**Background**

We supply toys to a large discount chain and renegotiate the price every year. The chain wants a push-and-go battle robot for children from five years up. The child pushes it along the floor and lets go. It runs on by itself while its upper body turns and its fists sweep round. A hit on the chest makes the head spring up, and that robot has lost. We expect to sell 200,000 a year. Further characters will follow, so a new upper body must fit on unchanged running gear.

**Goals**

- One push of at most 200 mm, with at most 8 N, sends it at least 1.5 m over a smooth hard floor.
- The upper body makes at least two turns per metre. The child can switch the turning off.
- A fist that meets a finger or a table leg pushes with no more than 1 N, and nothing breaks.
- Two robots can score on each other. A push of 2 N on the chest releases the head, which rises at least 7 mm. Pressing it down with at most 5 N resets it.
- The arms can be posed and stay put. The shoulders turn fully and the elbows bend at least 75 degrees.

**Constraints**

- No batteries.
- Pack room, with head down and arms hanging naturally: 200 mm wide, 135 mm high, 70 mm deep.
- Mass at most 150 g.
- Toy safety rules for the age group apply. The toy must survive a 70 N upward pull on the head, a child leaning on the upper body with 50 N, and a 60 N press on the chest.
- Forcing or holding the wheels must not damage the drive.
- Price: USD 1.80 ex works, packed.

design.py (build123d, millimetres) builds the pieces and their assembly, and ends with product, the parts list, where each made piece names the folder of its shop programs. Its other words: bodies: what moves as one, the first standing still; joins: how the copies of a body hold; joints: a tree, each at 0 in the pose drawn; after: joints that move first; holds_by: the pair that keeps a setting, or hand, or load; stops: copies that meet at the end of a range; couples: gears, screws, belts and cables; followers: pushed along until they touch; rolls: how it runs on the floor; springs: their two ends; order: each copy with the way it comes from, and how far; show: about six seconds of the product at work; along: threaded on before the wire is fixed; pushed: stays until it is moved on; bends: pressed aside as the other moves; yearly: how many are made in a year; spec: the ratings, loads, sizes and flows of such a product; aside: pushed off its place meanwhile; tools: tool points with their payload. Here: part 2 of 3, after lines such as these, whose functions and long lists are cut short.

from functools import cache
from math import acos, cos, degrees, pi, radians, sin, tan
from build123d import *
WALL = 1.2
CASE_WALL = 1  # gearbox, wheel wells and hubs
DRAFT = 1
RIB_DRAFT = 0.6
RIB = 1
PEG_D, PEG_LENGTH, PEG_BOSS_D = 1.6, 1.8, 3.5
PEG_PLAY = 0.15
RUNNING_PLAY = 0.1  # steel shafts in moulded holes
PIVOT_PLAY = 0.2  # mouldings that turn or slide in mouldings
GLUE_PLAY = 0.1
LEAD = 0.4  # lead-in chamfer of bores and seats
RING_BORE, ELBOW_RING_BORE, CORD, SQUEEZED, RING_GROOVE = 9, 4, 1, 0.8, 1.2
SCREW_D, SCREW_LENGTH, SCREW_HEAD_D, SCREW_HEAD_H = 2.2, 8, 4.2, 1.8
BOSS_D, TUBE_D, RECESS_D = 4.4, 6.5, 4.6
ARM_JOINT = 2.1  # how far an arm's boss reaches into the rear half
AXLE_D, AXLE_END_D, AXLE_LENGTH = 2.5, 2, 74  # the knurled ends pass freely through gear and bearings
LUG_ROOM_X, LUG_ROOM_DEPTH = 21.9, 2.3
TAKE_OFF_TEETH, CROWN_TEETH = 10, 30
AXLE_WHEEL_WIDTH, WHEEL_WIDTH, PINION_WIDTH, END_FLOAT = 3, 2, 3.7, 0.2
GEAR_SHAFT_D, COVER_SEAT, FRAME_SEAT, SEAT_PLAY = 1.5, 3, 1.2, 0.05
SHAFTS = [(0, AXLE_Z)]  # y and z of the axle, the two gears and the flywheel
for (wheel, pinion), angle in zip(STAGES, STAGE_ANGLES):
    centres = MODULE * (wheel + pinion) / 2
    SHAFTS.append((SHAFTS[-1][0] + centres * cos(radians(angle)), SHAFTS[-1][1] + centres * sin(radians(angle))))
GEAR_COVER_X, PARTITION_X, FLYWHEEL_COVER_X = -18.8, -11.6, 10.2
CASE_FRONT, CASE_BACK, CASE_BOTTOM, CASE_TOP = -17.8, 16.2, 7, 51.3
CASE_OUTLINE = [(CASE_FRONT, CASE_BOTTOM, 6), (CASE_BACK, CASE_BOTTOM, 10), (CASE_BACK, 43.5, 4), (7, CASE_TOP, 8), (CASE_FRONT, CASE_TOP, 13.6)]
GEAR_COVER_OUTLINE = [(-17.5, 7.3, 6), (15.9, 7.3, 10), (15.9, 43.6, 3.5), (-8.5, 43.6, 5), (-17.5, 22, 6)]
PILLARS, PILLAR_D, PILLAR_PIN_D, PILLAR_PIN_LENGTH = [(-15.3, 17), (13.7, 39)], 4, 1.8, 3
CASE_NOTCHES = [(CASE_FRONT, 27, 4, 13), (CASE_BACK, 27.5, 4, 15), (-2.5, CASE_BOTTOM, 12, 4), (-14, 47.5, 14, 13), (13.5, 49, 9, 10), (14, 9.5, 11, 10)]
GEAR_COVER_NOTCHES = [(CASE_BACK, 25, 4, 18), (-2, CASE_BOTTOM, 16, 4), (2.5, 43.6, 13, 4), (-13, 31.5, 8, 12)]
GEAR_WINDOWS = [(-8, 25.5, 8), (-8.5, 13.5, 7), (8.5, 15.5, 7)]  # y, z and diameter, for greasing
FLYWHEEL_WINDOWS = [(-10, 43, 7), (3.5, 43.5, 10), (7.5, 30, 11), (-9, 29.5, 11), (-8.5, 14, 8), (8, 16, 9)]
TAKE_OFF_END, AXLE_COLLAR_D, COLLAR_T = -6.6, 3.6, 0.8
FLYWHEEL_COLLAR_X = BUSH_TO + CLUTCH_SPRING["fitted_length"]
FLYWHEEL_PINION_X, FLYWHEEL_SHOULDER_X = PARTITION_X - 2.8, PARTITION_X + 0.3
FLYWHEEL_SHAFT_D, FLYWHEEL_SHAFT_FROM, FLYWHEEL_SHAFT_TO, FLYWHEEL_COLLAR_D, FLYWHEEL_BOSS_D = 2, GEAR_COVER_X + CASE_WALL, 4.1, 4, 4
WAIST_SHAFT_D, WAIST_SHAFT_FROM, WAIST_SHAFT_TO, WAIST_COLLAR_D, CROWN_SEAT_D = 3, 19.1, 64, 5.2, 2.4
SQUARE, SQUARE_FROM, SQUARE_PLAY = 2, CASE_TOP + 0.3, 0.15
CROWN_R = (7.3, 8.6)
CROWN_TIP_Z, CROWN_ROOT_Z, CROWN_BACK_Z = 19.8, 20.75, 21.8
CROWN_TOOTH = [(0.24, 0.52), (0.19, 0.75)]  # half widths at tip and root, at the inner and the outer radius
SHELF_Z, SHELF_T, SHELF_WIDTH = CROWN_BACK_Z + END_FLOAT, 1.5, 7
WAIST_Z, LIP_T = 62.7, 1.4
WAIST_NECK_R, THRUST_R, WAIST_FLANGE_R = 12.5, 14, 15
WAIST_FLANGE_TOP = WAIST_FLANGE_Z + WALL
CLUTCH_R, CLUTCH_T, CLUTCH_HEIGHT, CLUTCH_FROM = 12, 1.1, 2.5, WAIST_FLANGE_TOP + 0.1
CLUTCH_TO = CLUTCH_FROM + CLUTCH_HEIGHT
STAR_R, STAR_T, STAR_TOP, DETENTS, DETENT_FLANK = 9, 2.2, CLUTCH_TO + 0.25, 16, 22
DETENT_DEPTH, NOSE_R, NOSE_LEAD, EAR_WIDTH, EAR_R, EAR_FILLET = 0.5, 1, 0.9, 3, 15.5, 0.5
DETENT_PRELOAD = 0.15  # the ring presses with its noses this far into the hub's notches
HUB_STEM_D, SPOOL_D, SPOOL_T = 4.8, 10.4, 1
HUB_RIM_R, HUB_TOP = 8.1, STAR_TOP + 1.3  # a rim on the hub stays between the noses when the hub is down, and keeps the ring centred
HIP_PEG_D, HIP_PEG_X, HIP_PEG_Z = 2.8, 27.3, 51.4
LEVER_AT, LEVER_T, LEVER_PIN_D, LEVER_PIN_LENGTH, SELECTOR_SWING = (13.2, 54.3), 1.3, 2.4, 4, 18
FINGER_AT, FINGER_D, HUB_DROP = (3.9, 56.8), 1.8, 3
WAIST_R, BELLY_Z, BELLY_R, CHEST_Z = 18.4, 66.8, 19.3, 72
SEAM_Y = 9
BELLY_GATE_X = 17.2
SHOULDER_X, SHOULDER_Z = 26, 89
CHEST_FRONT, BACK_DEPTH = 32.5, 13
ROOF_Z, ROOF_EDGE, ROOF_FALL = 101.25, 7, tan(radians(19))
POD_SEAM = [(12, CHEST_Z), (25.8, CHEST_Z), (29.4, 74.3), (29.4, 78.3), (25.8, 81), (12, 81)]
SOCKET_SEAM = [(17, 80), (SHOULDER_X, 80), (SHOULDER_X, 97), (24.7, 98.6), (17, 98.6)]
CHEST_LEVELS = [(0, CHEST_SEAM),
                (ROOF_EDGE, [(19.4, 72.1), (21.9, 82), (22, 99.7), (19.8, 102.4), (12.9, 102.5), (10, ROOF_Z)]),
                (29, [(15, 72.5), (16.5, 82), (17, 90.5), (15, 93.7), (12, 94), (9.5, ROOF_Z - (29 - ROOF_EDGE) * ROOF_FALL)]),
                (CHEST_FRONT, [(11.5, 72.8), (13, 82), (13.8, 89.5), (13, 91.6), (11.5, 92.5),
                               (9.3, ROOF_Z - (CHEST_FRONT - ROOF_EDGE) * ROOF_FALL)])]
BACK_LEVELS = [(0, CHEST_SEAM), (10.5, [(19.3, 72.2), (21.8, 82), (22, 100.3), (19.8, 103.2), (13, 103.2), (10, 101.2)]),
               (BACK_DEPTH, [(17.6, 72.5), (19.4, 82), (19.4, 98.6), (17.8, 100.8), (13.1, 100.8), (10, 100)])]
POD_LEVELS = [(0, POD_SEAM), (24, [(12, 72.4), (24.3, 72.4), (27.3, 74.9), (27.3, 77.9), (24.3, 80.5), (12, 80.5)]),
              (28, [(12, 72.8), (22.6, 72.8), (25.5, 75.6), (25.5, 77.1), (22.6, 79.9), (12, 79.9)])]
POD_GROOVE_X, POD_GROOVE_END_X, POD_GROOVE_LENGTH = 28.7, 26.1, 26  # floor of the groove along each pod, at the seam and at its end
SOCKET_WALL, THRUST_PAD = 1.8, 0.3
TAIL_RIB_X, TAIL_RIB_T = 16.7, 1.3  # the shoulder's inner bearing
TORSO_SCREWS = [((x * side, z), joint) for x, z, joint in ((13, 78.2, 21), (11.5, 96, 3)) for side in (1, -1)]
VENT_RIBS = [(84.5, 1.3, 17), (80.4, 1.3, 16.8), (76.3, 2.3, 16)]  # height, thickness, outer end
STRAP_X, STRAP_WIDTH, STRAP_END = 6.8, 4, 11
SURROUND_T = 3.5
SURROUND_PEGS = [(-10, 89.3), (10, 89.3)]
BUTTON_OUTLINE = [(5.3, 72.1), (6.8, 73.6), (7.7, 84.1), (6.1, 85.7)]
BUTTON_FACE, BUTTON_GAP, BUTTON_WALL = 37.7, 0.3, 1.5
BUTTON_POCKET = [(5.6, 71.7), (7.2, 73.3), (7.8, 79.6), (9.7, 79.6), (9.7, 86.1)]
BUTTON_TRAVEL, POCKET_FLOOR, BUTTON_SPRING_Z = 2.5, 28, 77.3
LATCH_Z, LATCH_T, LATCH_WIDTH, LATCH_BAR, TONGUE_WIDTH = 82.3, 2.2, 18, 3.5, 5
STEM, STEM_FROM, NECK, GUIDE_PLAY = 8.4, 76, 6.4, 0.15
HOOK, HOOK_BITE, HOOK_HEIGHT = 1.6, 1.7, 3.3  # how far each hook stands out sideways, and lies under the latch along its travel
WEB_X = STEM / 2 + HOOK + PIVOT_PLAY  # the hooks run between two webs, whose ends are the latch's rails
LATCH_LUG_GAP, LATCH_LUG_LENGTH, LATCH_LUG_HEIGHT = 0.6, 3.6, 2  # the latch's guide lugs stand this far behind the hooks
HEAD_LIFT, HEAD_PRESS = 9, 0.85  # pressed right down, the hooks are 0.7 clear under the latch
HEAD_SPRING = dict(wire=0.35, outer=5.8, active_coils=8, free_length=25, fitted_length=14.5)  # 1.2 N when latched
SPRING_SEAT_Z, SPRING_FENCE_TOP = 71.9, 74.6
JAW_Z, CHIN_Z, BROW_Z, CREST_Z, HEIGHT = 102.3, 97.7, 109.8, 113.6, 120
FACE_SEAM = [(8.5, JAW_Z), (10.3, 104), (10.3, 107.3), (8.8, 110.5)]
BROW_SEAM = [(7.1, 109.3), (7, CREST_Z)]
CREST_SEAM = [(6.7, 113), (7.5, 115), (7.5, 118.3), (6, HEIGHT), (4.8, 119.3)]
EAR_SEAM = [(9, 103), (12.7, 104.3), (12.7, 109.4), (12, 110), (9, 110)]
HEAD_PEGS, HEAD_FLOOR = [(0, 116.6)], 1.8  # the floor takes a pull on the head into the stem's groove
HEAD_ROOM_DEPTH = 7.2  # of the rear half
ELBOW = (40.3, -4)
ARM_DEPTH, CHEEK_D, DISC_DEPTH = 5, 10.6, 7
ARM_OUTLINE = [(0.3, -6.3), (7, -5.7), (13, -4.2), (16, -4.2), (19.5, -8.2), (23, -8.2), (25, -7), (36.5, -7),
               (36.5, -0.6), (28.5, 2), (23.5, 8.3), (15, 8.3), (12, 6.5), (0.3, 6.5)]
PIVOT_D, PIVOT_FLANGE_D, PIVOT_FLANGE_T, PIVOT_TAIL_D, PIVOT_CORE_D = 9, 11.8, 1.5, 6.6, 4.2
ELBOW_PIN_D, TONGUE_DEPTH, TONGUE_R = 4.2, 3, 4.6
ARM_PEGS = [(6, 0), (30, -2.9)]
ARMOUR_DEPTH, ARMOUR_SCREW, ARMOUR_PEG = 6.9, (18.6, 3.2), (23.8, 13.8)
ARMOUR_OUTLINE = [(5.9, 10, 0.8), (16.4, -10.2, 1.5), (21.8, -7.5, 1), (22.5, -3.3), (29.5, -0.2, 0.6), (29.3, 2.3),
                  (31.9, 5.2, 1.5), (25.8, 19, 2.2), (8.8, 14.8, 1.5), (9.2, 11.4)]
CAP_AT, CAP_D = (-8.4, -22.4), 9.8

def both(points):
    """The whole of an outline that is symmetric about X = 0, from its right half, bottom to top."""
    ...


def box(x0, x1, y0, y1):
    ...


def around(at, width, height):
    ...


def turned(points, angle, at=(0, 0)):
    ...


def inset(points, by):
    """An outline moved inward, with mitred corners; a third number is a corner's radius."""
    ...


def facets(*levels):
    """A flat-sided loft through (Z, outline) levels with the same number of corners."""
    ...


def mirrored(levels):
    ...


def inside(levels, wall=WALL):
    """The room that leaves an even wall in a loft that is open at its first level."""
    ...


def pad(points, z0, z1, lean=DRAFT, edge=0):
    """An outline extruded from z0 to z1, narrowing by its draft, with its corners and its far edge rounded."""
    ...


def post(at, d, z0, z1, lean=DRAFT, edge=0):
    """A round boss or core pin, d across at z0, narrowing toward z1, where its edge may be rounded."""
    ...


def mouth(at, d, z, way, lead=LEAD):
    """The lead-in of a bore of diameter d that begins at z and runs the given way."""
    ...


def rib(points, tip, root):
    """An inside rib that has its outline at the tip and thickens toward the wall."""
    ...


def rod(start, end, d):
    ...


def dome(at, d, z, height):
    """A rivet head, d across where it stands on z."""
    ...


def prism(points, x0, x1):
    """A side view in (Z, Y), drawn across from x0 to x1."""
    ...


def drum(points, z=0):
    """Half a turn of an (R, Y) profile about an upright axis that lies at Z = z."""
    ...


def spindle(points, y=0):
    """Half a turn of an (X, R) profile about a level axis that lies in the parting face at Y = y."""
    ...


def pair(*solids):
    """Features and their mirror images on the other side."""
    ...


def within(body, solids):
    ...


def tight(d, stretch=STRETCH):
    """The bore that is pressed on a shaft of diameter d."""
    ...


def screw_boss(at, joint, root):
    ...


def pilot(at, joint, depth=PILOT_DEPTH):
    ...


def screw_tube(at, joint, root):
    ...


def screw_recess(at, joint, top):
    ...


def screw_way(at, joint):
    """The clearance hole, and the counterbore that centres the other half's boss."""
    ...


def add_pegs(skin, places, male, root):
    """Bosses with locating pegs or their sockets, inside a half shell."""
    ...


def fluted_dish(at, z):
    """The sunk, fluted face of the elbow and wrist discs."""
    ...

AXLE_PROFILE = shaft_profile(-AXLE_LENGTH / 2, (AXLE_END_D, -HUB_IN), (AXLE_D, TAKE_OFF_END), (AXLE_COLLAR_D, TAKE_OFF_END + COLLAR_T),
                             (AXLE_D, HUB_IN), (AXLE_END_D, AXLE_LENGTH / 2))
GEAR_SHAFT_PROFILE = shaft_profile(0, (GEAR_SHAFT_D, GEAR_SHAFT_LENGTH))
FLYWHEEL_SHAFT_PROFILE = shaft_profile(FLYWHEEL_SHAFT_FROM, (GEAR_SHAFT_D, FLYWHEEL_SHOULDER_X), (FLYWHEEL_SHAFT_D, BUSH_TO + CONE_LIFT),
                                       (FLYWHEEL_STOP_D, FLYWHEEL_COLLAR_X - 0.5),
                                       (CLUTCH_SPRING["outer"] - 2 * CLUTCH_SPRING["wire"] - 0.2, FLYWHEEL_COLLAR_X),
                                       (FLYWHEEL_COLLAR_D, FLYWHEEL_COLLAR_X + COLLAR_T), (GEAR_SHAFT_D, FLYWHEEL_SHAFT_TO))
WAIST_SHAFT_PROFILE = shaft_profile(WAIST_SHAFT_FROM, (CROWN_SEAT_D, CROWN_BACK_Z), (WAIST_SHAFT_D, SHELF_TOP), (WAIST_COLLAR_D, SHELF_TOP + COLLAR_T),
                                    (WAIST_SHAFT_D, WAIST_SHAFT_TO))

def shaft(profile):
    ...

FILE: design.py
def make_axle():
    return shaft(AXLE_PROFILE)


def make_gear_shaft():
    return shaft(GEAR_SHAFT_PROFILE)


def make_flywheel_shaft():
    return shaft(FLYWHEEL_SHAFT_PROFILE)


def make_waist_shaft():
    """The clutch hub slides on its square end."""
    with BuildPart() as steel:
        add(shaft(WAIST_SHAFT_PROFILE))
        with BuildSketch(Plane.XY.offset(SQUARE_FROM)):
            Circle(WAIST_SHAFT_D)
            Rectangle(SQUARE, SQUARE, mode=Mode.SUBTRACT)
        extrude(amount=WAIST_SHAFT_TO - SQUARE_FROM, mode=Mode.SUBTRACT)
    return steel.part


def make_crown_gear():
    """A face gear, pressed up to the shaft's shoulder; its teeth point down onto the take-off pinion."""
    (inner, outer), (near, far) = CROWN_R, CROWN_TOOTH
    tooth = facets(*[(z, [(inner, -near[k]), (outer, -far[k]), (outer, far[k]), (inner, near[k])])
                     for k, z in enumerate((CROWN_TIP_Z, CROWN_ROOT_Z))])
    with BuildPart() as crown:
        add(post((0, 0), 2 * outer + 0.2, CROWN_ROOT_Z, CROWN_BACK_Z, 0))
        add(post((0, 0), 5.6, CROWN_ROOT_Z, WAIST_SHAFT_FROM))
        with PolarLocations(0, CROWN_TEETH):
            add(tooth)
        add(post((0, 0), tight(CROWN_SEAT_D), WAIST_SHAFT_FROM, CROWN_BACK_Z, 0), mode=Mode.SUBTRACT)
    return crown.part


def make_hip_peg():
    """A flat lever on two pins in the base's seam: the peg outside, and a round finger in the clutch hub's groove."""
    (x, y), (tip_x, tip_y), root = LEVER_AT, FINGER_AT, LUG_ROOM_X - 1.3
    with BuildPart() as peg:
        with BuildSketch():
            Polygon((tip_x, tip_y + 0.6), (tip_x, tip_y - 0.6), (tip_x + 2, tip_y - 1.3), (x - 1, y - 2), (x + 4.6, y - 2.5),
                    (root - 1, HIP_PEG_Z - 1.5), (root, HIP_PEG_Z - 1.5), (root, HIP_PEG_Z + 1.7), (x + 1, y + 2), (tip_x + 2, tip_y + 0.45), align=None)
            with Locations(FINGER_AT):
                Circle(FINGER_D / 2)
        extrude(amount=LEVER_T / 2, both=True)
        add([post(LEVER_AT, LEVER_PIN_D, 0, way * (LEVER_T / 2 + LEVER_PIN_LENGTH), RIB_DRAFT, edge=LEAD) for way in (1, -1)])
        tip = rod((root - 0.9, HIP_PEG_Z, 0), (HIP_PEG_X, HIP_PEG_Z, 0), HIP_PEG_D)
        add(tip.fillet(0.2, tip.edges().sort_by(Axis.X)[-1:]))
    return peg.part


def make_clutch_ring():
    """A closed spring ring. Behind each nose is an ear, which slides in a slot of the torso as the ring goes oval."""
    seated = STAR_R - DETENT_DEPTH - DETENT_PRELOAD  # radius of the noses' tips
    with BuildPart() as ring:
        with BuildSketch(Plane.XY.offset(CLUTCH_FROM)):
            Circle(CLUTCH_R + CLUTCH_T / 2)
            Circle(CLUTCH_R - CLUTCH_T / 2, mode=Mode.SUBTRACT)
            with PolarLocations(0, 2):
                Polygon(*both([(NOSE_R, seated + NOSE_R), (EAR_WIDTH / 2, CLUTCH_R - 1.3), (EAR_WIDTH / 2, EAR_R - 0.7), (EAR_WIDTH / 2 - 0.5, EAR_R)]),
                        align=None)
            with PolarLocations(seated + NOSE_R, 2, 90):
                Circle(NOSE_R)
        extrude(amount=CLUTCH_HEIGHT)
        # the ring bends most where it leaves the ears
        fillet([e for e in ring.edges().filter_by(Axis.Z) if abs(e.center().X) < EAR_WIDTH and abs(abs(e.center().Y) - CLUTCH_R) < CLUTCH_T], EAR_FILLET)
        # the noses' lead-in, for a hub that comes up from below
        add(post((0, 0), 2 * (seated + NOSE_LEAD), CLUTCH_FROM, CLUTCH_TO, 40), mode=Mode.SUBTRACT)
    return ring.part


def make_clutch_hub():
    """A notched wheel on a stem that slides on the waist shaft's square, with a groove for the hip peg's finger and a centring rim on top."""
    low, high = (FINGER_AT[1] + way * (FINGER_D + PIVOT_PLAY) / 2 for way in (-1, 1))
    stem, spool, bore, slope = HUB_STEM_D / 2, SPOOL_D / 2, SQUARE + SQUARE_PLAY, tan(radians(DETENT_FLANK))
    apex = STAR_R - DETENT_DEPTH + NOSE_R - NOSE_R / cos(radians(DETENT_FLANK))
    with BuildPart() as hub:
        with BuildSketch(Plane.XZ):
            Polygon((0, low - SPOOL_T), (spool, low - SPOOL_T), (spool, low - 0.25), (spool - LEAD, low - 0.03), (stem, low), (stem, high),
                    (spool - LEAD, high + 0.03), (spool, high + 0.25), (spool, high + SPOOL_T), (stem, high + SPOOL_T + 0.1), (stem, STAR_TOP - STAR_T),
                    (STAR_R, STAR_TOP - STAR_T), (STAR_R, STAR_TOP - 0.25), (STAR_R - 0.25, STAR_TOP), (0, STAR_TOP), align=None)
        revolve()
        with BuildSketch(Plane.XY.offset(STAR_TOP)):
            with PolarLocations(0, DETENTS):
                Polygon((apex, 0), (apex + 1.6 * slope, -1.6), (STAR_R + 0.3, -1.6), (STAR_R + 0.3, 1.6), (apex + 1.6 * slope, 1.6), align=None)
        extrude(amount=-STAR_T, mode=Mode.SUBTRACT)
        add(post((0, 0), 2 * HUB_RIM_R, STAR_TOP, HUB_TOP, edge=0.3))
        add(post((0, 0), 2 * (HUB_RIM_R - RIB), STAR_TOP, HUB_TOP, -DRAFT), mode=Mode.SUBTRACT)
        add(post((0, 0), HUB_STEM_D, HUB_TOP, STAR_TOP, -DRAFT))  # the stem runs on to the rim's height and takes the gate
        add(facets(*[(z, around((0, 0), size, size)) for z, size in ((low - SPOOL_T, bore + 2 * LEAD), (low - SPOOL_T + 0.6, bore),
                                                                    (WAIST_SHAFT_TO + HUB_DROP, bore), (HUB_TOP, bore - 0.1))]), mode=Mode.SUBTRACT)
    return hub.part


def flipped(points):
    """Gearbox places as the frame and the gear cover see them, from -x."""
    return [(-p[0], *p[1:]) for p in points]


def side_notches(notches, depth):
    return [pad(around((y, z), width, height), 0, depth - 2.5) for y, z, width, height in notches]


def add_waist_bearings(notches, depth):
    """Half of the shelf and of the hole in the roof that the waist shaft runs in, and the notches that open the case's sides."""
    add(rib(box(-SHELF_WIDTH / 2, SHELF_WIDTH / 2, SHELF_Z, SHELF_Z + SHELF_T), 0, depth - 0.5))
    add([rod((0, SHELF_Z - 1, 0), (0, CASE_TOP + 1, 0), WAIST_SHAFT_D + RUNNING_PLAY), *side_notches(notches, depth)], mode=Mode.SUBTRACT)


def pillar_sockets(z, way):
    bore = PILLAR_PIN_D + PEG_PLAY
    return [cut for at in flipped(PILLARS) for cut in (post(at, bore, z, z + way * (PILLAR_PIN_LENGTH + 0.5), 0), mouth(at, bore, z, way, 0.3))]


def blind_seat(at, d, z0, z1, lead=LEAD):
    return [post(at, d, z0, z1, 0), mouth(at, d, z0, 1 if z1 > z0 else -1, lead)]


@cache
def gearbox_frame_skin():
    depth = -PARTITION_X
    with BuildPart() as skin:
        add(pad(flipped(CASE_OUTLINE), 0, depth))
        seats = [cut for at in flipped(SHAFTS[1:3]) for cut in blind_seat(at, GEAR_SHAFT_D + SEAT_PLAY, depth, depth - FRAME_SEAT - 0.1, 0.3)]
        add(seats + pillar_sockets(depth, -1), mode=Mode.SUBTRACT)
    return skin.part.solid()


def make_gearbox_frame():
    """Its floor is the inner wall that carries both gear shafts clear of the flywheel."""
    depth, skin, (axle, first, second, flywheel) = -PARTITION_X, gearbox_frame_skin(), flipped(SHAFTS)
    with BuildPart() as frame:
        add(skin)
        add(pad(inset(flipped(CASE_OUTLINE), CASE_WALL), 0, depth - CASE_WALL), mode=Mode.SUBTRACT)
        add(within(skin, [post(at, 3.4, depth - 2.15, depth - 0.5, -DRAFT) for at in (first, second)]))
        add(within(skin, [post(at, PILLAR_D, 0, depth - 0.5, -RIB_DRAFT) for at in flipped(PILLARS)]))
        add([post(axle, 7, depth - 2, depth, 0), post(flywheel, 6, depth - 2, depth, 0), *pillar_sockets(0, 1),
             *[post((y, z), d, depth - CASE_WALL, depth, 0) for y, z, d in flipped(GEAR_WINDOWS)]], mode=Mode.SUBTRACT)
        add_waist_bearings(flipped(CASE_NOTCHES), depth)
    return frame.part


@cache
def cover_skin(gear_side):
    outline, shafts, depth = cover_sizes(gear_side)
    with BuildPart() as skin:
        add(pad(outline, 0, depth))
        add(post(shafts[0], AXLE_D + 2 * WALL, depth, depth + 1.8))
        if gear_side:
            add([post(at, 3.6, depth, depth + COVER_SEAT - 0.1) for at in shafts[1:3]])
        else:
            add(post(shafts[3], FLYWHEEL_BOSS_D - 2 * RIB + 0.2, depth, FLYWHEEL_SHAFT_TO + WALL), mode=Mode.SUBTRACT)
    return skin.part.solid()


def cover_sizes(gear_side):
    if gear_side:
        return flipped(GEAR_COVER_OUTLINE), flipped(SHAFTS), PARTITION_X - GEAR_COVER_X
    return CASE_OUTLINE, SHAFTS, FLYWHEEL_COVER_X


def gearbox_cover(gear_side, pillars, windows, bearing):
    """A cup with the axle's bearing, a blind bearing close up to the flywheel, and two pillars whose pins are cemented in the frame."""
    (outline, shafts, depth), skin = cover_sizes(gear_side), cover_skin(gear_side)
    floor, (y, z) = depth - CASE_WALL, shafts[3]
    with BuildPart() as cover:
        add(skin)
        add(pad(inset(outline, CASE_WALL), 0, floor), mode=Mode.SUBTRACT)
        add(within(skin, [post(at, PEG_BOSS_D, 0, depth, -RIB_DRAFT) for at in pillars] + [post((y, z), FLYWHEEL_BOSS_D, bearing[0], depth, -RIB_DRAFT)]))
        add([post(at, PILLAR_PIN_D, 0, -PILLAR_PIN_LENGTH, 0, edge=0.3) for at in pillars])
        if gear_side:
            add([cut for at in shafts[1:3] for cut in blind_seat(at, GEAR_SHAFT_D + SEAT_PLAY, floor, floor + COVER_SEAT, 0.3)], mode=Mode.SUBTRACT)
            add(side_notches(flipped(GEAR_COVER_NOTCHES), depth), mode=Mode.SUBTRACT)
        else:
            # two webs brace the flywheel's bearing against the walls
            webs = box(CASE_FRONT, y, z - RIB / 2, z + RIB / 2), box(y - RIB / 2, y + RIB / 2, z, CASE_TOP)
            add(within(skin, [rib(points, bearing[0] + 2, floor + 0.5) for points in webs]))
            add_waist_bearings(CASE_NOTCHES, depth)
        add([*blind_seat(shafts[0], AXLE_D + RUNNING_PLAY, floor, depth + 2), *blind_seat((y, z), GEAR_SHAFT_D + RUNNING_PLAY, *bearing),
             *[post(window[:2], window[2], floor, depth, 0) for window in windows]], mode=Mode.SUBTRACT)
    return cover.part


def make_gear_cover():
    """The gearbox is built up on it: every shaft stands 3 deep in it until the next cover finds its tip."""
    bearing = (PARTITION_X - FLYWHEEL_PINION_X + END_FLOAT, PARTITION_X - FLYWHEEL_SHAFT_FROM + 0.1, LEAD)
    return gearbox_cover(True, flipped(PILLARS), flipped(GEAR_WINDOWS), bearing)


def make_flywheel_cover():
    return gearbox_cover(False, PILLARS, FLYWHEEL_WINDOWS, (FLYWHEEL_COLLAR_X + COLLAR_T + END_FLOAT, FLYWHEEL_SHAFT_TO + 0.15, 0.7))


def make_screw():
    """ISO 7049 ST2.2 x 8, pan head with a cross recess."""
    with BuildPart() as screw:
        with BuildSketch(Plane.XZ):
            Polygon((0, -SCREW_LENGTH), (0.2, -SCREW_LENGTH), (SCREW_D / 2, 1.8 - SCREW_LENGTH), (SCREW_D / 2, 0), (SCREW_HEAD_D / 2, 0),
                    (SCREW_HEAD_D / 2, 1), (1.4, SCREW_HEAD_H), (0, SCREW_HEAD_H), align=None)
        revolve()
        add([facets((SCREW_HEAD_H, turned(box(-1.1, 1.1, -0.25, 0.25), angle)), (0.7, turned(box(-0.4, 0.4, -0.2, 0.2), angle)))
             for angle in (0, 90)], mode=Mode.SUBTRACT)
    return screw.part


# ---------------------------------------------------------------- torso and head

def roof(z):
    """Height of the chest's sloping top at depth z."""
    return ROOF_Z - (z - ROOF_EDGE) * ROOF_FALL


def belly(z):
    """Waist ring and grooved belly, round about the waist axis; a flat under the ring takes the gate clear of the bearing."""
    ring = drum([(0, WAIST_Z), (WAIST_NECK_R, WAIST_Z), (WAIST_R, WAIST_Z + 0.15), (WAIST_R, BELLY_Z), (BELLY_R, BELLY_Z + 0.3), (BELLY_R, 68.9),
                 (BELLY_R - 0.35, 69.3), (BELLY_R - 0.35, 69.8), (BELLY_R, 70.2), (BELLY_R, CHEST_Z + 1), (0, CHEST_Z + 1)], z)
    return ring + pad(around((BELLY_GATE_X, WAIST_Z + 0.5), 1.8, 1), z, z + 1.8)


def belly_room(z):
    """The inside of the belly, and of the lip that closes round the base's neck."""
    bore, top = WAIST_NECK_R + PIVOT_PLAY / 2, WAIST_Z + LIP_T
    return drum([(0, WAIST_Z - 1), (bore, WAIST_Z - 1), (bore, top - 0.3), (bore + 0.3, top), (WAIST_R - WALL, top + 0.1),
                 (WAIST_R - WALL, BELLY_Z + 0.6), (BELLY_R - 1.4, BELLY_Z + 1.3), (BELLY_R - 1.4, CHEST_Z + 3), (0, CHEST_Z + 3)], z)


def thrust_pad():
    """The upper arm's end bears on this ring."""
    outer = PIVOT_FLANGE_D / 2
    return spindle([(SHOULDER_X - 0.5, 0), (SHOULDER_X - 0.5, outer), (SHOULDER_X + THRUST_PAD, outer - 0.2), (SHOULDER_X + THRUST_PAD, 0)], SHOULDER_Z)


@cache
def torso_front_skin():
    with BuildPart() as skin:
        add(belly(SEAM_Y))
        add(facets(*mirrored(CHEST_LEVELS)))
        # breastbone, which carries the surround
        add(facets((20, both([(11.6, 67.4), (13.4, 90)])), (28, both([(11.2, 68.2), (13.2, 89.8)])),
                   (CHEST_FRONT, both([(9.9, 70.6), (12.9, 89.6)]))))
        # side pods, flanks, shoulder sockets with a column in front, and vents
        add(pair(facets(*POD_LEVELS), pad(SOCKET_SEAM, 0, 6.5), thrust_pad()))
        add(pair(facets((6, box(15, 25.8, 79.5, 89.3)), (20, box(15, 25.4, 79.7, 89)), (26, box(15, 20.2, 79.9, 87.6))),
                 facets((6, box(19, 25.7, 88, 97.8)), (8, box(20.6, 24.9, 88.1, 97.4)), (13, box(21.4, 24, 88.2, 89.6))),
                 facets((20, box(11, 18.6, 73.6, 87.6)), (31, box(11, 18.3, 74, 87.2)), (CHEST_FRONT, box(11, 17.3, 74.8, 86.2))),
                 facets((26, [(12.5, 88), (15.4, 88), (17.6, 91.4), (15.2, 94.6), (12.5, 94.2)]),
                        (31.4, [(12.6, 88.2), (14.4, 88.2), (15.6, 90.6), (14.2, 92.9), (12.6, 92.7)])),
                 facets((3, box(15.5, 19.4, 101.9, 103)), (10.5, box(16, 18.6, 100.2, 101.6))),
                 Solid.make_sphere(2.3, Plane((21.8, 84.6, 23)))))
        add(pair(pad([(18.9, 74.6), (22, 74.6), (23.8, 76.4), (22, 78.2), (18.9, 78.2)], 28.1, 27.4, 30),
                 *[pad(box(13.2, 16.6, low, high), CHEST_FRONT + 0.1, CHEST_FRONT - 1, 12) for low, high in ((77.8, 79.4), (81.4, 83.5))],
                 facets((0, [(POD_GROOVE_X, 75.7), (31, 74.6), (31, 78), (POD_GROOVE_X, 76.9)]),
                        (POD_GROOVE_LENGTH, [(POD_GROOVE_END_X, 75.6), (31.2, 73.6), (31.2, 79), (POD_GROOVE_END_X, 77)]))),
            mode=Mode.SUBTRACT)
        # a groove down each column
        add(pair(facets((7.5, box(22.3, 23.2, 97.3, 99)), (12.6, box(22.1, 23.3, 89.5, 99.1)), (13.2, box(22.05, 23.35, 89.4, 99.2)))), mode=Mode.SUBTRACT)
        notches = [pad(box(x - 2.6, x + 2.6, BELLY_Z - 1.6, BELLY_Z - 0.1), SEAM_Y + 5, 30, -2) for x in (-12, 0, 12)]
        add(within(drum(box(WAIST_R - 0.35, WAIST_R + 0.5, WAIST_Z, BELLY_Z), SEAM_Y), notches), mode=Mode.SUBTRACT)
        add(pad(box(-4.3, 4.3, CHIN_Z - 1.1, 104), 14.5, 25, -DRAFT), mode=Mode.SUBTRACT)  # room for the chin
        add(pad(both(BUTTON_POCKET), CHEST_FRONT, POCKET_FLOOR), mode=Mode.SUBTRACT)
        add(post((0, BUTTON_SPRING_Z), 4, POCKET_FLOOR, POCKET_FLOOR + 1.5, 8))
    return skin.part.solid()


@cache
def torso_front_room():
    with BuildPart() as room:
        add([inside(mirrored(CHEST_LEVELS)), belly_room(SEAM_Y), pad(box(-10, 10, 69.2, 75), 15, POCKET_FLOOR - WALL)])
        add(pair(inside([(z, inset(points, 0.15)) for z, points in POD_LEVELS]) - pad(box(0, 14, 60, 90), 0, 30),
                 facets((0, box(14, SHOULDER_X - SOCKET_WALL, 78, 97.2)), (5.2, box(14, SHOULDER_X - SOCKET_WALL - 0.1, 78.1, 97.1)),
                        (5.4, box(14, 24, 78.1, 88)),
                        (19.5, box(14, 23.7, 78.3, 87.8)), (24.8, box(14, 19.6, 78.4, 86.6))),
                 facets((5.2, box(14, 23.95, 86, 96.6)), (6.6, box(14, 23.8, 86.05, 96.4)), (10.5, box(14, 23.1, 86.1, 90.3))),
                 pad(box(10, 17.2, 75, 86.2), 20, 30.2)))
        add([pad(box(-5.5, 5.5, CHIN_Z - 2.3, 104), 13.3, CHEST_FRONT, -DRAFT), *pair(pad(box(17.7, 27, 72, 79.2), 26.3, 30, -DRAFT)),
             pad(inset(both(BUTTON_POCKET), -WALL), POCKET_FLOOR - WALL, CHEST_FRONT, -DRAFT)], mode=Mode.SUBTRACT)
        # a full wall behind each pod's groove
        add(pair(facets(*[(z, box(x - WALL, 31, 72, 80)) for z, x in ((0, POD_GROOVE_X), (POD_GROOVE_LENGTH, POD_GROOVE_END_X))])), mode=Mode.SUBTRACT)
    return room.part.solid()


@cache
def torso_rear_skin():
    with BuildPart() as skin:
        corners = pad(box(-BELLY_R - 0.05, BELLY_R + 0.05, CHEST_Z - 1.3, CHEST_Z + 1), -SEAM_Y, 0)  # they close the front half's floor
        add(belly(-SEAM_Y) + corners - prism([(-SEAM_Y - 1, SPRING_SEAT_Z - 0.1), (0, SPRING_SEAT_Z), (0, CHEST_Z + 2), (-SEAM_Y - 1, CHEST_Z + 2)],
                                             -25, 25))
        add(facets(*mirrored(BACK_LEVELS)))
        add(pair(facets((0, POD_SEAM), (6.5, inset(POD_SEAM, 0.2)), (8.2, inset(POD_SEAM, 1.2))),
                 facets((0, SOCKET_SEAM), (6.8, inset(SOCKET_SEAM, 0.12)), (8.4, inset(SOCKET_SEAM, 1.2))), thrust_pad()))
        add(pad(both([(6.5, 76), (8, 78), (8, 95), (6, 97)]), BACK_DEPTH - 0.1, BACK_DEPTH + 0.6, 30))  # back pack
        add([pad(around((0, y), 10, 1.4), BACK_DEPTH + 0.7, BACK_DEPTH + 0.1, 20) for y in range(81, 94, 3)], mode=Mode.SUBTRACT)
        add([screw_recess(at, -joint, 15) for at, joint in TORSO_SCREWS], mode=Mode.SUBTRACT)
    return skin.part.solid()


@cache
def torso_rear_room():
    with BuildPart() as room:
        add([inside(mirrored(BACK_LEVELS)), belly_room(-SEAM_Y)])
        add(pair(facets(*[(z, inset(POD_SEAM, WALL + more)) for z, more in ((0, 0.1), (5.6, 0.3), (6.7, 0.9))]),
                 pad(box(14, SHOULDER_X - SOCKET_WALL, 78, 97.2), 0, 7)))
        # a full wall behind the groove between each pod and its socket
        add(pair(rib(box(19.5, SHOULDER_X, 79.4, 81.4), 6, BACK_DEPTH)), mode=Mode.SUBTRACT)
    return room.part.solid()


def ear_slot(z):
    """A channel on the belly's wall that keys an ear of the clutch ring and keeps it down; the waist axis lies at z."""
    inner, roof_y = EAR_WIDTH / 2 + GUIDE_PLAY, CLUTCH_TO + 0.25
    return [rib(box(-inner - WALL - 0.1, inner + WALL + 0.1, roof_y, roof_y + WALL), z + STAR_R + 1, z + 20),
            *pair(rib(box(inner, inner + WALL, WAIST_FLANGE_TOP + 0.3, roof_y + 0.5), z + CLUTCH_R + 1.5, z + 20))]


def stem_webs(root, middle_top, side_top):
    """Above the latch: a web that guides the stem's face, and two beside its hooks."""
    rail = LATCH_Z + LATCH_T
    return [rib(box(-RIB / 2, RIB / 2, rail + 0.4, middle_top), STEM / 2 + GUIDE_PLAY, root),
            *pair(rib(box(WEB_X, WEB_X + RIB, rail + GUIDE_PLAY, side_top), 0, root))]


def foot_web(bottom, tip, root):
    """Below the latch: a web that guides the stem's foot and fences the head spring."""
    reach = HEAD_SPRING["outer"] / 2 + 0.2
    clear = [(tip - 1, SPRING_SEAT_Z - WALL - 0.1), (reach + 0.1, SPRING_SEAT_Z - WALL - 0.05), (reach + 0.1, SPRING_FENCE_TOP),
             (STEM / 2 + GUIDE_PLAY, SPRING_FENCE_TOP + 0.1), (STEM / 2 + GUIDE_PLAY, LATCH_Z), (tip - 1, LATCH_Z)]
    return rib(box(-RIB / 2, RIB / 2, bottom, LATCH_Z - 0.4), tip, root) - prism(clear, -RIB, RIB)


def tail_ribs(root):
    return pair(rib(box(TAIL_RIB_X, TAIL_RIB_X + TAIL_RIB_T, SHOULDER_Z - 5, ROOF_Z + 3), 0, root))


def pivot_and_neck_holes():
    """Each shoulder's two bearings, the room for its flange, and the ramp that leads its O-ring in as the halves close."""
    wall, bore, flange = SHOULDER_X - SOCKET_WALL, (PIVOT_D + PIVOT_PLAY) / 2, PIVOT_FLANGE_D / 2 + 0.3
    face, tail, back = SHOULDER_X + THRUST_PAD, (PIVOT_TAIL_D + PIVOT_PLAY) / 2, wall - SQUEEZED - PIVOT_FLANGE_T - 0.6
    way_through = spindle([(TAIL_RIB_X - 1, 0), (TAIL_RIB_X - 1, tail), (TAIL_RIB_X + 2, tail), (back, bore), (back, flange), (wall + 0.02, flange),
                           (wall + 0.02, bore), (face - LEAD, bore), (face + 0.1, bore + LEAD + 0.1), (face + 0.1, 0)], SHOULDER_Z)
    ramp = facets((0, box(wall - 0.5, wall + LEAD, SHOULDER_Z - flange - 0.2, SHOULDER_Z + flange + 0.2)),
                  (1, box(wall - 0.5, wall - 0.1, SHOULDER_Z - flange - 0.1, SHOULDER_Z + flange + 0.1)))
    return [*pair(way_through, ramp), pad(around((0, ROOF_Z), STEM + 2 * GUIDE_PLAY, 6), 0, STEM / 2 + GUIDE_PLAY)]

def make_torso_front():
    """It carries the head spring's seat and the latch's upper rails, so that it holds the latched stem before the rear half goes on."""
    skin, room, reach = torso_front_skin(), torso_front_room(), HEAD_SPRING["outer"] / 2 + 0.1
    with BuildPart() as torso:
        add(skin)
        add(room, mode=Mode.SUBTRACT)
        add(pad(box(-BELLY_R - 0.3, BELLY_R + 0.3, CHEST_Z - 1, CHEST_Z + 2.5), 0, SEAM_Y), mode=Mode.SUBTRACT)
        add(within(room, [*[screw_boss(at, joint, CHEST_FRONT) for at, joint in TORSO_SCREWS], *ear_slot(SEAM_Y),
                          *stem_webs(CHEST_FRONT, STEM_FROM + HEAD_LIFT + 3, ROOF_Z + 3), *tail_ribs(CHEST_FRONT)]))
        # the head spring's seat, under the web that stiffens it
        add([rib(box(-reach, reach, SPRING_SEAT_Z - WALL, SPRING_SEAT_Z - 0.06), -reach, POCKET_FLOOR - 0.9),
             foot_web(SPRING_SEAT_Z - 0.5, reach, POCKET_FLOOR - 0.9)])
        add([*pivot_and_neck_holes(), *[pilot(at, joint) for at, joint in TORSO_SCREWS],
             *[post(at, PEG_D + PEG_PLAY, CHEST_FRONT - WALL - 0.5, CHEST_FRONT, 0) for at in SURROUND_PEGS],
             pad(around((0, LATCH_Z + LATCH_T / 2), TONGUE_WIDTH + 0.3, LATCH_T + 0.2), POCKET_FLOOR - 1.5, POCKET_FLOOR, 0)], mode=Mode.SUBTRACT)
    return torso.part


def make_torso_rear():
    skin, room = torso_rear_skin(), torso_rear_room()
    stop_z, slot, reach = LATCH_Z + HEAD_LIFT, STEM / 2 + GUIDE_PLAY, HEAD_SPRING["outer"] / 2 + 0.2
    with BuildPart() as torso:
        add(skin)
        add(room, mode=Mode.SUBTRACT)
        # the latch's lower rails, the rib that stops the hooks, and a fence either side of the head spring
        rails = pair(rib(box(WEB_X, WEB_X + RIB, STEM_FROM + 1.5, LATCH_Z - GUIDE_PLAY), 0, BACK_DEPTH))
        stop = rib(box(-WEB_X - 0.5, WEB_X + 0.5, stop_z + 0.05, stop_z + 1.3), 0, BACK_DEPTH) - pad(box(-slot, slot, stop_z - 1, stop_z + 3), 0, slot)
        fence = pair(rib(box(reach, reach + RIB, SPRING_SEAT_Z + 0.3, SPRING_FENCE_TOP), 0, BACK_DEPTH))
        add(within(room, [*ear_slot(-SEAM_Y), *stem_webs(BACK_DEPTH, stop_z + 1, stop_z + 1.6), foot_web(CLUTCH_TO + 1, 1.5, BACK_DEPTH),
                          *tail_ribs(BACK_DEPTH), *rails, stop, *fence]))
        add([screw_tube(at, -joint, BACK_DEPTH - 1) for at, joint in TORSO_SCREWS])
        add([*pivot_and_neck_holes(), *[cut for at, joint in TORSO_SCREWS for cut in (screw_recess(at, -joint, 15), *screw_way(at, -joint))]],
            mode=Mode.SUBTRACT)
    return torso.part


def make_chest_surround():
    """The frame round the button, with three grooves on top, three ribs a side and two stepped straps over the chest."""
    back, front = CHEST_FRONT, CHEST_FRONT + SURROUND_T

    def strap(z, thick):
        x0, x1, y = STRAP_X - STRAP_WIDTH / 2, STRAP_X + STRAP_WIDTH / 2, roof(z) + 0.05
        return z, [(x0, y), (x1, y), (x1 - 0.2, y + thick), (x0 + 0.2, y + thick)]

    with BuildPart() as surround:
        add(facets((back, both([(10.1, 70.7), (13.3, 90), (11.4, 93.4)])), (front - 1.2, both([(10, 70.8), (13.2, 89.8), (11.9, 91.2)])),
                   (front, both([(8.7, 70.9), (11.6, 88.9), (11.2, 89.7)]))))
        add([facets((back + 0.5, box(x - 0.85, x + 0.85, 92, 95)), (front - 0.8, box(x - 0.95, x + 0.95, 89.4, 95)), (front, box(x - 1, x + 1, 89.2, 95)))
             for x in (-5.8, 0, 5.8)], mode=Mode.SUBTRACT)
        add(pair(*[pad([(10, y - t / 2), (end, y - t / 2, 0.55), (end, y + t / 2, 0.55), (10, y + t / 2)], back, back + 1.3, 3)
                   for y, t, end in VENT_RIBS]))
        add(pair(facets(strap(back + 0.4, 0.9), strap(29.8, 0.9), strap(29.5, 1.25), strap(17.3, 1.2), strap(17, 1.7), strap(STRAP_END, 1.2))))
        add(pad(inset(both(BUTTON_OUTLINE), -BUTTON_GAP), back, front, RIB_DRAFT), mode=Mode.SUBTRACT)
        add([post(at, PEG_D, back, back - WALL, 0, edge=0.3) for at in SURROUND_PEGS])
    return surround.part


@cache
def button_skin():
    face, outline = BUTTON_FACE, both(BUTTON_OUTLINE)
    with BuildPart() as skin:
        add(facets((POCKET_FLOOR + BUTTON_TRAVEL, outline), (face - 0.7, inset(outline, 0.1)), (face, inset(outline, 0.8))))
        add(pad(box(-9.3, 9.3, 80, 84), POCKET_FLOOR + BUTTON_TRAVEL, CHEST_FRONT - 0.03))  # lugs behind the surround
        fields = [both([(3.7, 82.3), (5, 85.4)]), both([(3.6, 75.2), (5, 77), (5, 79.4), (3.8, 81.2)]),
                  both([(3.2, 72.6), (2.2, 74.5), (1.1, 74.5), (0, 73.5)])]
        add([pad(points, face + 0.1, face - 0.35, 25) for points in fields], mode=Mode.SUBTRACT)
        add(pad(both([(4, 76.3), (0, 80.7)]), face - 0.4, face, 30))
    return skin.part.solid()


def make_chest_button():
    ceiling, back = BUTTON_FACE - BUTTON_WALL, POCKET_FLOOR + BUTTON_TRAVEL
    with BuildPart() as button:
        add(button_skin())
        add(pad(inset(both(BUTTON_OUTLINE), WALL), back, ceiling), mode=Mode.SUBTRACT)
        # spigot for the spring and socket for the latch
        add([post((0, BUTTON_SPRING_Z), 4, ceiling, ceiling - 2, 6), rib(box(-3.7, 3.7, LATCH_Z - 1.1, 85), back + 2.7, ceiling)])
        add(pad(around((0, LATCH_Z + LATCH_T / 2), TONGUE_WIDTH + GLUE_PLAY, LATCH_T + GLUE_PLAY), back + 2.7, ceiling, 0), mode=Mode.SUBTRACT)
    return button.part


def make_latch():
    """A flat slide, seen from above with the neck stem at the origin. Its window narrows over the hooks, and clears them when pushed back."""
    side, window_back, window_front = STEM / 2 + PIVOT_PLAY, STEM / 2 + 0.4, -STEM / 2 - BUTTON_TRAVEL - 0.4
    back = window_back + LATCH_BAR
    with BuildPart() as latch:
        with BuildSketch() as plan:
            Polygon(*both([(TONGUE_WIDTH / 2, BUTTON_WALL - BUTTON_FACE), (TONGUE_WIDTH / 2, window_front - 6), (LATCH_WIDTH / 2, window_front - 0.5),
                           (LATCH_WIDTH / 2, back)]), align=None)
            fillet(plan.vertices().group_by(Axis.Y)[-1], 1)
            chamfer(plan.vertices().group_by(Axis.Y)[0], 0.4)
            Polygon(*both([(side, window_front), (WEB_X, window_front + 2), (WEB_X, 0), (side, 0), (side, window_back)]), align=None, mode=Mode.SUBTRACT)
        extrude(amount=LATCH_T)
        # lead-ins on top: for the hooks' ramps, and for the rear half's rails
        add(facets((LATCH_T - 0.7, box(-WEB_X, WEB_X, -1, 0)), (LATCH_T, box(-WEB_X, WEB_X, -1, 0.7))), mode=Mode.SUBTRACT)
        add(facets((LATCH_T - LEAD, box(-LATCH_WIDTH, LATCH_WIDTH, back, back + 1)), (LATCH_T, box(-LATCH_WIDTH, LATCH_WIDTH, back - 1, back + 1))),
            mode=Mode.SUBTRACT)
        # two lugs run between the rear half's webs, and keep the window under the foot of the raised stem
        start, outer = HOOK_BITE + LATCH_LUG_GAP, WEB_X - PIVOT_PLAY
        end = start + LATCH_LUG_LENGTH
        add(pair(pad([(side, start), (outer, start), (outer, end - 1), (outer - LEAD, end), (side, end)], LATCH_T, LATCH_T + LATCH_LUG_HEIGHT)))
    return latch.part


def make_neck_stem():
    """A square tube over the head spring, with a tapered foot, a groove for the head, and a hook on each side in line with the spring."""
    half, groove, lead = STEM / 2, (JAW_Z - 0.15, JAW_Z + HEAD_FLOOR + 0.15), 0.2
    foot = [(half - lead, STEM_FROM), (half, STEM_FROM + 1), (half, groove[0])]
    cap = [(half, groove[1]), (half, groove[1] + 1.4)]
    hook = [(0, LATCH_Z - HOOK_HEIGHT), (0.25, LATCH_Z - HOOK_HEIGHT), (HOOK_BITE, LATCH_Z - 0.6), (HOOK_BITE, LATCH_Z), (0, LATCH_Z)]
    with BuildPart() as stem:
        add(pad(both([*foot, (NECK / 2, groove[0]), (NECK / 2, groove[1]), *cap]), 0, NECK / 2))
        add([facets((0, points), (NECK / 2, inset(points, NECK / 2 * tan(radians(DRAFT)))),
                    (half, [(x * 0.75, y) for x, y in inset(points, 0.08)])) for points in (both(foot), both(cap))])
        add(prism([(half - 0.25, STEM_FROM - 0.1), (half + 0.05, STEM_FROM + 1), (half + 0.05, STEM_FROM - 0.1)], -half, half), mode=Mode.SUBTRACT)
        mirror(about=Plane.XY)
        add(pair(prism(hook, half - 0.2, half + HOOK)))
        add(stem_bore(), mode=Mode.SUBTRACT)
    return stem.part


def stem_bore(beyond=0):
    """The spring's pocket, stepped to seat it; beyond: how far the bore is carried on below the stem."""
    seat, radius, top = SPRING_SEAT_Z + HEAD_SPRING["fitted_length"], HEAD_SPRING["outer"] / 2 + 0.15, JAW_Z + 1.5
    profile = [(0, STEM_FROM - beyond), (radius + 0.1 + beyond / 75, STEM_FROM - beyond), (radius, seat), (2.4, seat), (2.2, top), (0, top)]
    return Solid.revolve(Face(Wire.make_polygon(profile)), 360, Axis.Y)


@cache
def head_skin(front):
    with BuildPart() as skin:
        add(pair(facets((0, EAR_SEAM), (4, inset(EAR_SEAM, 0.1)), (5.2, inset(EAR_SEAM, 0.8))) if front else pad(EAR_SEAM, 0, 7)))
        if front:
            add(facets((0, both(FACE_SEAM)), (9, both([(8.3, 102.5), (10, 104.1), (10, 107.1), (8.6, 110.3)])),
                       (15, both([(5.8, 103), (7.6, 104.3), (7.6, 107), (7, 110)])),
                       (17.5, both([(3, 103.1), (3.7, 104.4), (3.7, 106.9), (3.5, 109.8)]))))
            add(facets((0, both(BROW_SEAM)), (17.5, both([(6.8, BROW_Z), (6.6, 113.3)])), (20.2, both([(4.6, 109.9), (4.4, 113.1)]))))
            add(facets((20, both([(0, 110), (1.2, 111), (2.6, 110.1), (4.3, 112), (0, 113.1)])),
                       (21, both([(0, 110.9), (0.9, 111.5), (2, 111.1), (2.8, 111.9), (0, 112.6)]))))
            add(facets((0, both(CREST_SEAM)), (12.5, both([(6.4, 113.1), (7.2, 115), (7.2, 118), (5.9, 119.7), (4.8, 119)])),
                       (17.3, both([(4.6, 113.2), (5.4, 114.8), (5.4, 116), (4.9, 116.8), (4.2, 116.5)]))))
            add(facets((0, box(-1.5, 1.5, 113, 119.9)), (13.5, box(-1.3, 1.3, 113.2, 119.5)), (18.2, box(-1, 1, 113.3, 116.4))))
            # muzzle and chin, nose, mouth bar, eyes
            add(facets((0, both([(3.8, CHIN_Z - 0.3), (4, 106.5)])), (17, both([(3.4, CHIN_Z), (3.7, 106.3)])),
                       (19.3, both([(2.5, 99.4), (2.7, 104.8)]))))
            add(facets((17, box(-1.3, 1.3, 105.5, 109.7)), (19.2, box(-1.1, 1.1, 105.6, 108.4))))
            add(facets((17, box(-1.25, 1.25, 100.4, 106.6)), (20.1, box(-1.1, 1.1, 100.8, 104.8))))
            add(pair(pad([(3.9, 107.2), (6.2, 107.4), (6.9, 108.4), (6.9, 109.5), (3.9, 109.5)], 14.4, 20, -DRAFT)), mode=Mode.SUBTRACT)
        else:  # the back of the head
            add(facets((0, both(FACE_SEAM)), (6.5, inset(both(FACE_SEAM), 0.15)), (8.5, inset(both(FACE_SEAM), 1.2))))
            add(pad(both(BROW_SEAM), 0, 8.8))
            add(pad(box(-6.6, 6.6, CREST_Z - 0.6, 116.5), 0, HEAD_ROOM_DEPTH + WALL))  # a full wall under the crest's overhang
            add(facets((0, both(CREST_SEAM)), (7, inset(both(CREST_SEAM), 0.12)),
                       (10, both([(5.6, 117), (6.8, 117.4), (6.8, 118.2), (5.9, 119.7), (4.8, 119.1)]))))
            add(pad(box(-1.5, 1.5, 118, 119.9), 0, 8))
    return skin.part.solid()


def head_half(front):
    room = both([(7.6, JAW_Z + HEAD_FLOOR), (8.7, 105.1), (8.7, 107), (7.7, 109.2), (5.8, 109.2), (5.8, 118.1)])
    levels = [(0, room), (6.2, inset(room, 0.1)), (HEAD_ROOM_DEPTH, inset(room, 0.8))]
    if front:
        levels = [(0, room), (8.5, inset(room, 0.2)), (11.8, both([(6.4, 104.4), (7.6, 105.3), (7.6, 106.7), (6.7, 108.8), (5.5, 109), (5.5, 117.7)])),
                  (13.2, both([(5.8, 104.5), (7, 105.3), (7, 106.6), (6.1, 108.7), (5.4, 108.9), (5, 116.7)]))]
    with BuildPart() as head:
        add(head_skin(front))
        add([facets(*levels), pad(around((0, JAW_Z), NECK + 0.1, 4), 0, NECK / 2 + 0.05), pad(box(-11.5, 11.5, 105.4, 108.6), 0, 3.2)],
            mode=Mode.SUBTRACT)
        if front:
            add([pad(box(-2.5, 2.5, 104.6, 114.5), 13, 16.3), pad(box(-1.9, 1.9, 99.6, 101.9), 14, 17.4), pad(box(-4.6, 4.6, 110.9, 112.2), 13, 17.6),
                 prism([(-1, 95), (16, 95), (16, CHIN_Z - 0.02), (14.5, JAW_Z - 0.3), (0, JAW_Z - 0.05), (-1, JAW_Z - 0.05)], -4.5, 4.5)],
                mode=Mode.SUBTRACT)
        add_pegs(head_skin(front), HEAD_PEGS, not front, 17)
    return head.part


def make_head_front():
    return head_half(True)


def make_head_rear():
    return head_half(False)


# ---------------------------------------------------------------- arms

def handed(part, flip):
    """A half as drawn, or its mirror image for the other side of the arm or of the robot."""
    with BuildPart() as half:
        add(part)
        if flip:
            mirror(about=Plane.YZ, mode=Mode.REPLACE)
    return half.part


@cache
def upper_arm_skin():
    with BuildPart() as skin:
        add(pad(ARM_OUTLINE, 0, ARM_DEPTH))
        chamfer([e for e in skin.edges().group_by(Axis.Z)[-1] if e.center().X < 12.5], 0.7)
        add(post(ELBOW, CHEEK_D, 0, DISC_DEPTH, edge=0.6))
        add(fluted_dish(ELBOW, DISC_DEPTH), mode=Mode.SUBTRACT)
        # hexagon bolt head, and two ringed pistons
        add(pad([turned([(3.6, 0)], 60 * k, (5.8, 0))[0] for k in range(6)], ARM_DEPTH, ARM_DEPTH + 1.2, 35))
        for start, y in ((27.6, -1.9), (23, -4.7)):
            add([rod((start, y, ARM_DEPTH), (33, y, ARM_DEPTH), 1.5), Solid.make_sphere(0.75, Plane((33, y, ARM_DEPTH), z_dir=(1, 0, 0)))])
            add([rod((x - 0.4, y, ARM_DEPTH), (x + 0.4, y, ARM_DEPTH), 2.4) for x in (29, 30.5, 32)])
        add(rod((22.6, -4.7, ARM_DEPTH), (25.4, -4.7, ARM_DEPTH), 2.3))
        # half of the shoulder pivot: its flange squeezes a ring against the inside of the torso, and its tail runs in a second bearing
        neck, stub, flange, tail = -SOCKET_WALL - SQUEEZED, PIVOT_D / 2, PIVOT_FLANGE_D / 2, PIVOT_TAIL_D / 2
        back, end = neck - PIVOT_FLANGE_T, TAIL_RIB_X - SHOULDER_X - 0.5
        add(spindle([(1, 0), (1, stub + 0.35), (THRUST_PAD, stub + 0.35), (THRUST_PAD - 0.35, stub), (neck + 0.2, stub), (neck, stub + 0.2),
                     (neck, flange - 0.2), (neck - 0.3, flange), (back + 0.3, flange), (back, stub - 0.3), (end + 2.6, tail), (end + 0.3, tail),
                     (end, tail - 0.3), (end - 0.1, 0)]))
    return skin.part.solid()


def upper_arm_half(male):
    skin, gap = upper_arm_skin(), TONGUE_DEPTH + 0.15
    room = [(1.8, -4.9), (12.8, -2.9), (16.6, -2.9), (20.1, -6.9), (22.6, -6.9), (24.6, -5.7), (33.8, -5.7), (33.8, -1.1), (27.7, 0.9), (22.9, 7),
            (15.4, 7), (12.4, 5.2), (1.8, 5.2)]
    with BuildPart() as half:
        add(skin)
        add([pad(room, 0, ARM_DEPTH - WALL), post(ELBOW, CHEEK_D + 0.1, 0, gap, 0), post(ARMOUR_SCREW, TUBE_D + 0.3, 0, ARM_DEPTH, 0),
             rod((TAIL_RIB_X - SHOULDER_X + 0.8, 0, 0), (2.5, 0, 0), PIVOT_CORE_D)], mode=Mode.SUBTRACT)
        add(post(ELBOW, ELBOW_PIN_D, gap, 0, 0, edge=0.2))
        add(post(ELBOW, 2, 0, 4.4), mode=Mode.SUBTRACT)
        add_pegs(skin, ARM_PEGS, male, ARM_DEPTH - 0.5)
    return half.part


def make_upper_arm_peg_half():
    return upper_arm_half(True)


def make_upper_arm_socket_half():
    return handed(upper_arm_half(False), True)


@cache
def armour_skin(front):
    top = ARMOUR_DEPTH
    with BuildPart() as skin:
        add(pad(ARMOUR_OUTLINE, 0, top, edge=0.5))
        # grip ribs on the top and outer edges
        for start, end in (((11.5, 15.3), (23.2, 18.2)), ((26.6, 16.7), (30.4, 8.1))):
            count = round((Vector(end) - Vector(start)).length / 1.9)
            add([post((start[0] + (end[0] - start[0]) * k / count, start[1] + (end[1] - start[1]) * k / count), 1.4, 0, 4.5, 2)
                 for k in range(count + 1)])
        # raised triangular plate with a sunk triangle, and the sunk field with two rivets and a small triangle
        add(pad([(10, 14.3, 0.8), (10.2, 12.6, 0.6), (28.6, 3.6, 1), (30.8, 5.6, 1), (25.3, 18.1, 1.8)], top - 0.1, top + 1.2, 25))
        add(pad([(16.8, 13.9, 0.5), (27, 8.6, 0.5), (24, 15.8, 0.9)], top + 1.1, top + 1.7, 25))
        add([pad([(20.3, 13.4), (25, 11), (23.5, 14.4)], top + 1.8, top + 1.3, 30),
             pad([(8.3, 9), (17.1, -7.7), (20.3, -6.2), (21.1, -2.1), (27.6, 0.7), (27.3, 2.5), (11.8, 10.2)], top + 0.1, top - 0.55, 25)],
            mode=Mode.SUBTRACT)
        add([dome((15.4, 4.6), 4.2, top - 0.55, 1.1), dome((21.3, 2), 4.2, top - 0.55, 1.1),
             pad([(15.4, 0.6), (17.7, -4.6), (19.4, -1.4)], top - 0.6, top, 30)])
        if not front:
            add(screw_recess(ARMOUR_SCREW, ARM_JOINT, top + 2), mode=Mode.SUBTRACT)
    return skin.part.solid()


def armour_half(front):
    skin = armour_skin(front)
    with BuildPart() as half:
        add(skin)
        add([pad(inset([p[:2] for p in ARMOUR_OUTLINE], WALL + 0.05), 0, ARM_DEPTH),
             pad([(12, 13.3), (28.8, 5.3), (24.6, 16.6)], ARM_DEPTH - 0.1, ARMOUR_DEPTH - 0.3, 10),
             pad(inset(ARM_OUTLINE, -0.1), 0, ARM_DEPTH), pad(box(18.6, 24, -11, -7), 0, ARM_DEPTH)], mode=Mode.SUBTRACT)
        add_screw_joint(skin, ARMOUR_SCREW, front, ARM_DEPTH + 0.5)
        add_pegs(skin, [ARMOUR_PEG], front, ARMOUR_DEPTH)
    return half.part


def add_screw_joint(skin, at, front, root):
    """The boss of an arm's front half, or the tube of its rear half."""
    if front:
        add(screw_boss(at, -ARM_JOINT, root))
        add(pilot(at, -ARM_JOINT), mode=Mode.SUBTRACT)
    else:
        add(within(skin, [screw_tube(at, ARM_JOINT, root)]))
        add(screw_way(at, ARM_JOINT), mode=Mode.SUBTRACT)


def make_left_armour_front():
    return armour_half(True)


def make_left_armour_rear():
    return handed(armour_half(False), True)


def make_right_armour_front():
    return handed(armour_half(True), True)


def make_right_armour_rear():
    return armour_half(False)


def cap_tongue(play=0):
    """The web that reaches into the wrist disc from the forearm."""
    x, y = CAP_AT
    return [(x - 2.2 - play, y - 2.2 - play, 2), (x + 7, y - 2.2 - play), (x + 7, y + 2.2 + play), (x - 2.2 - play, y + 2.2 + play, 2)]
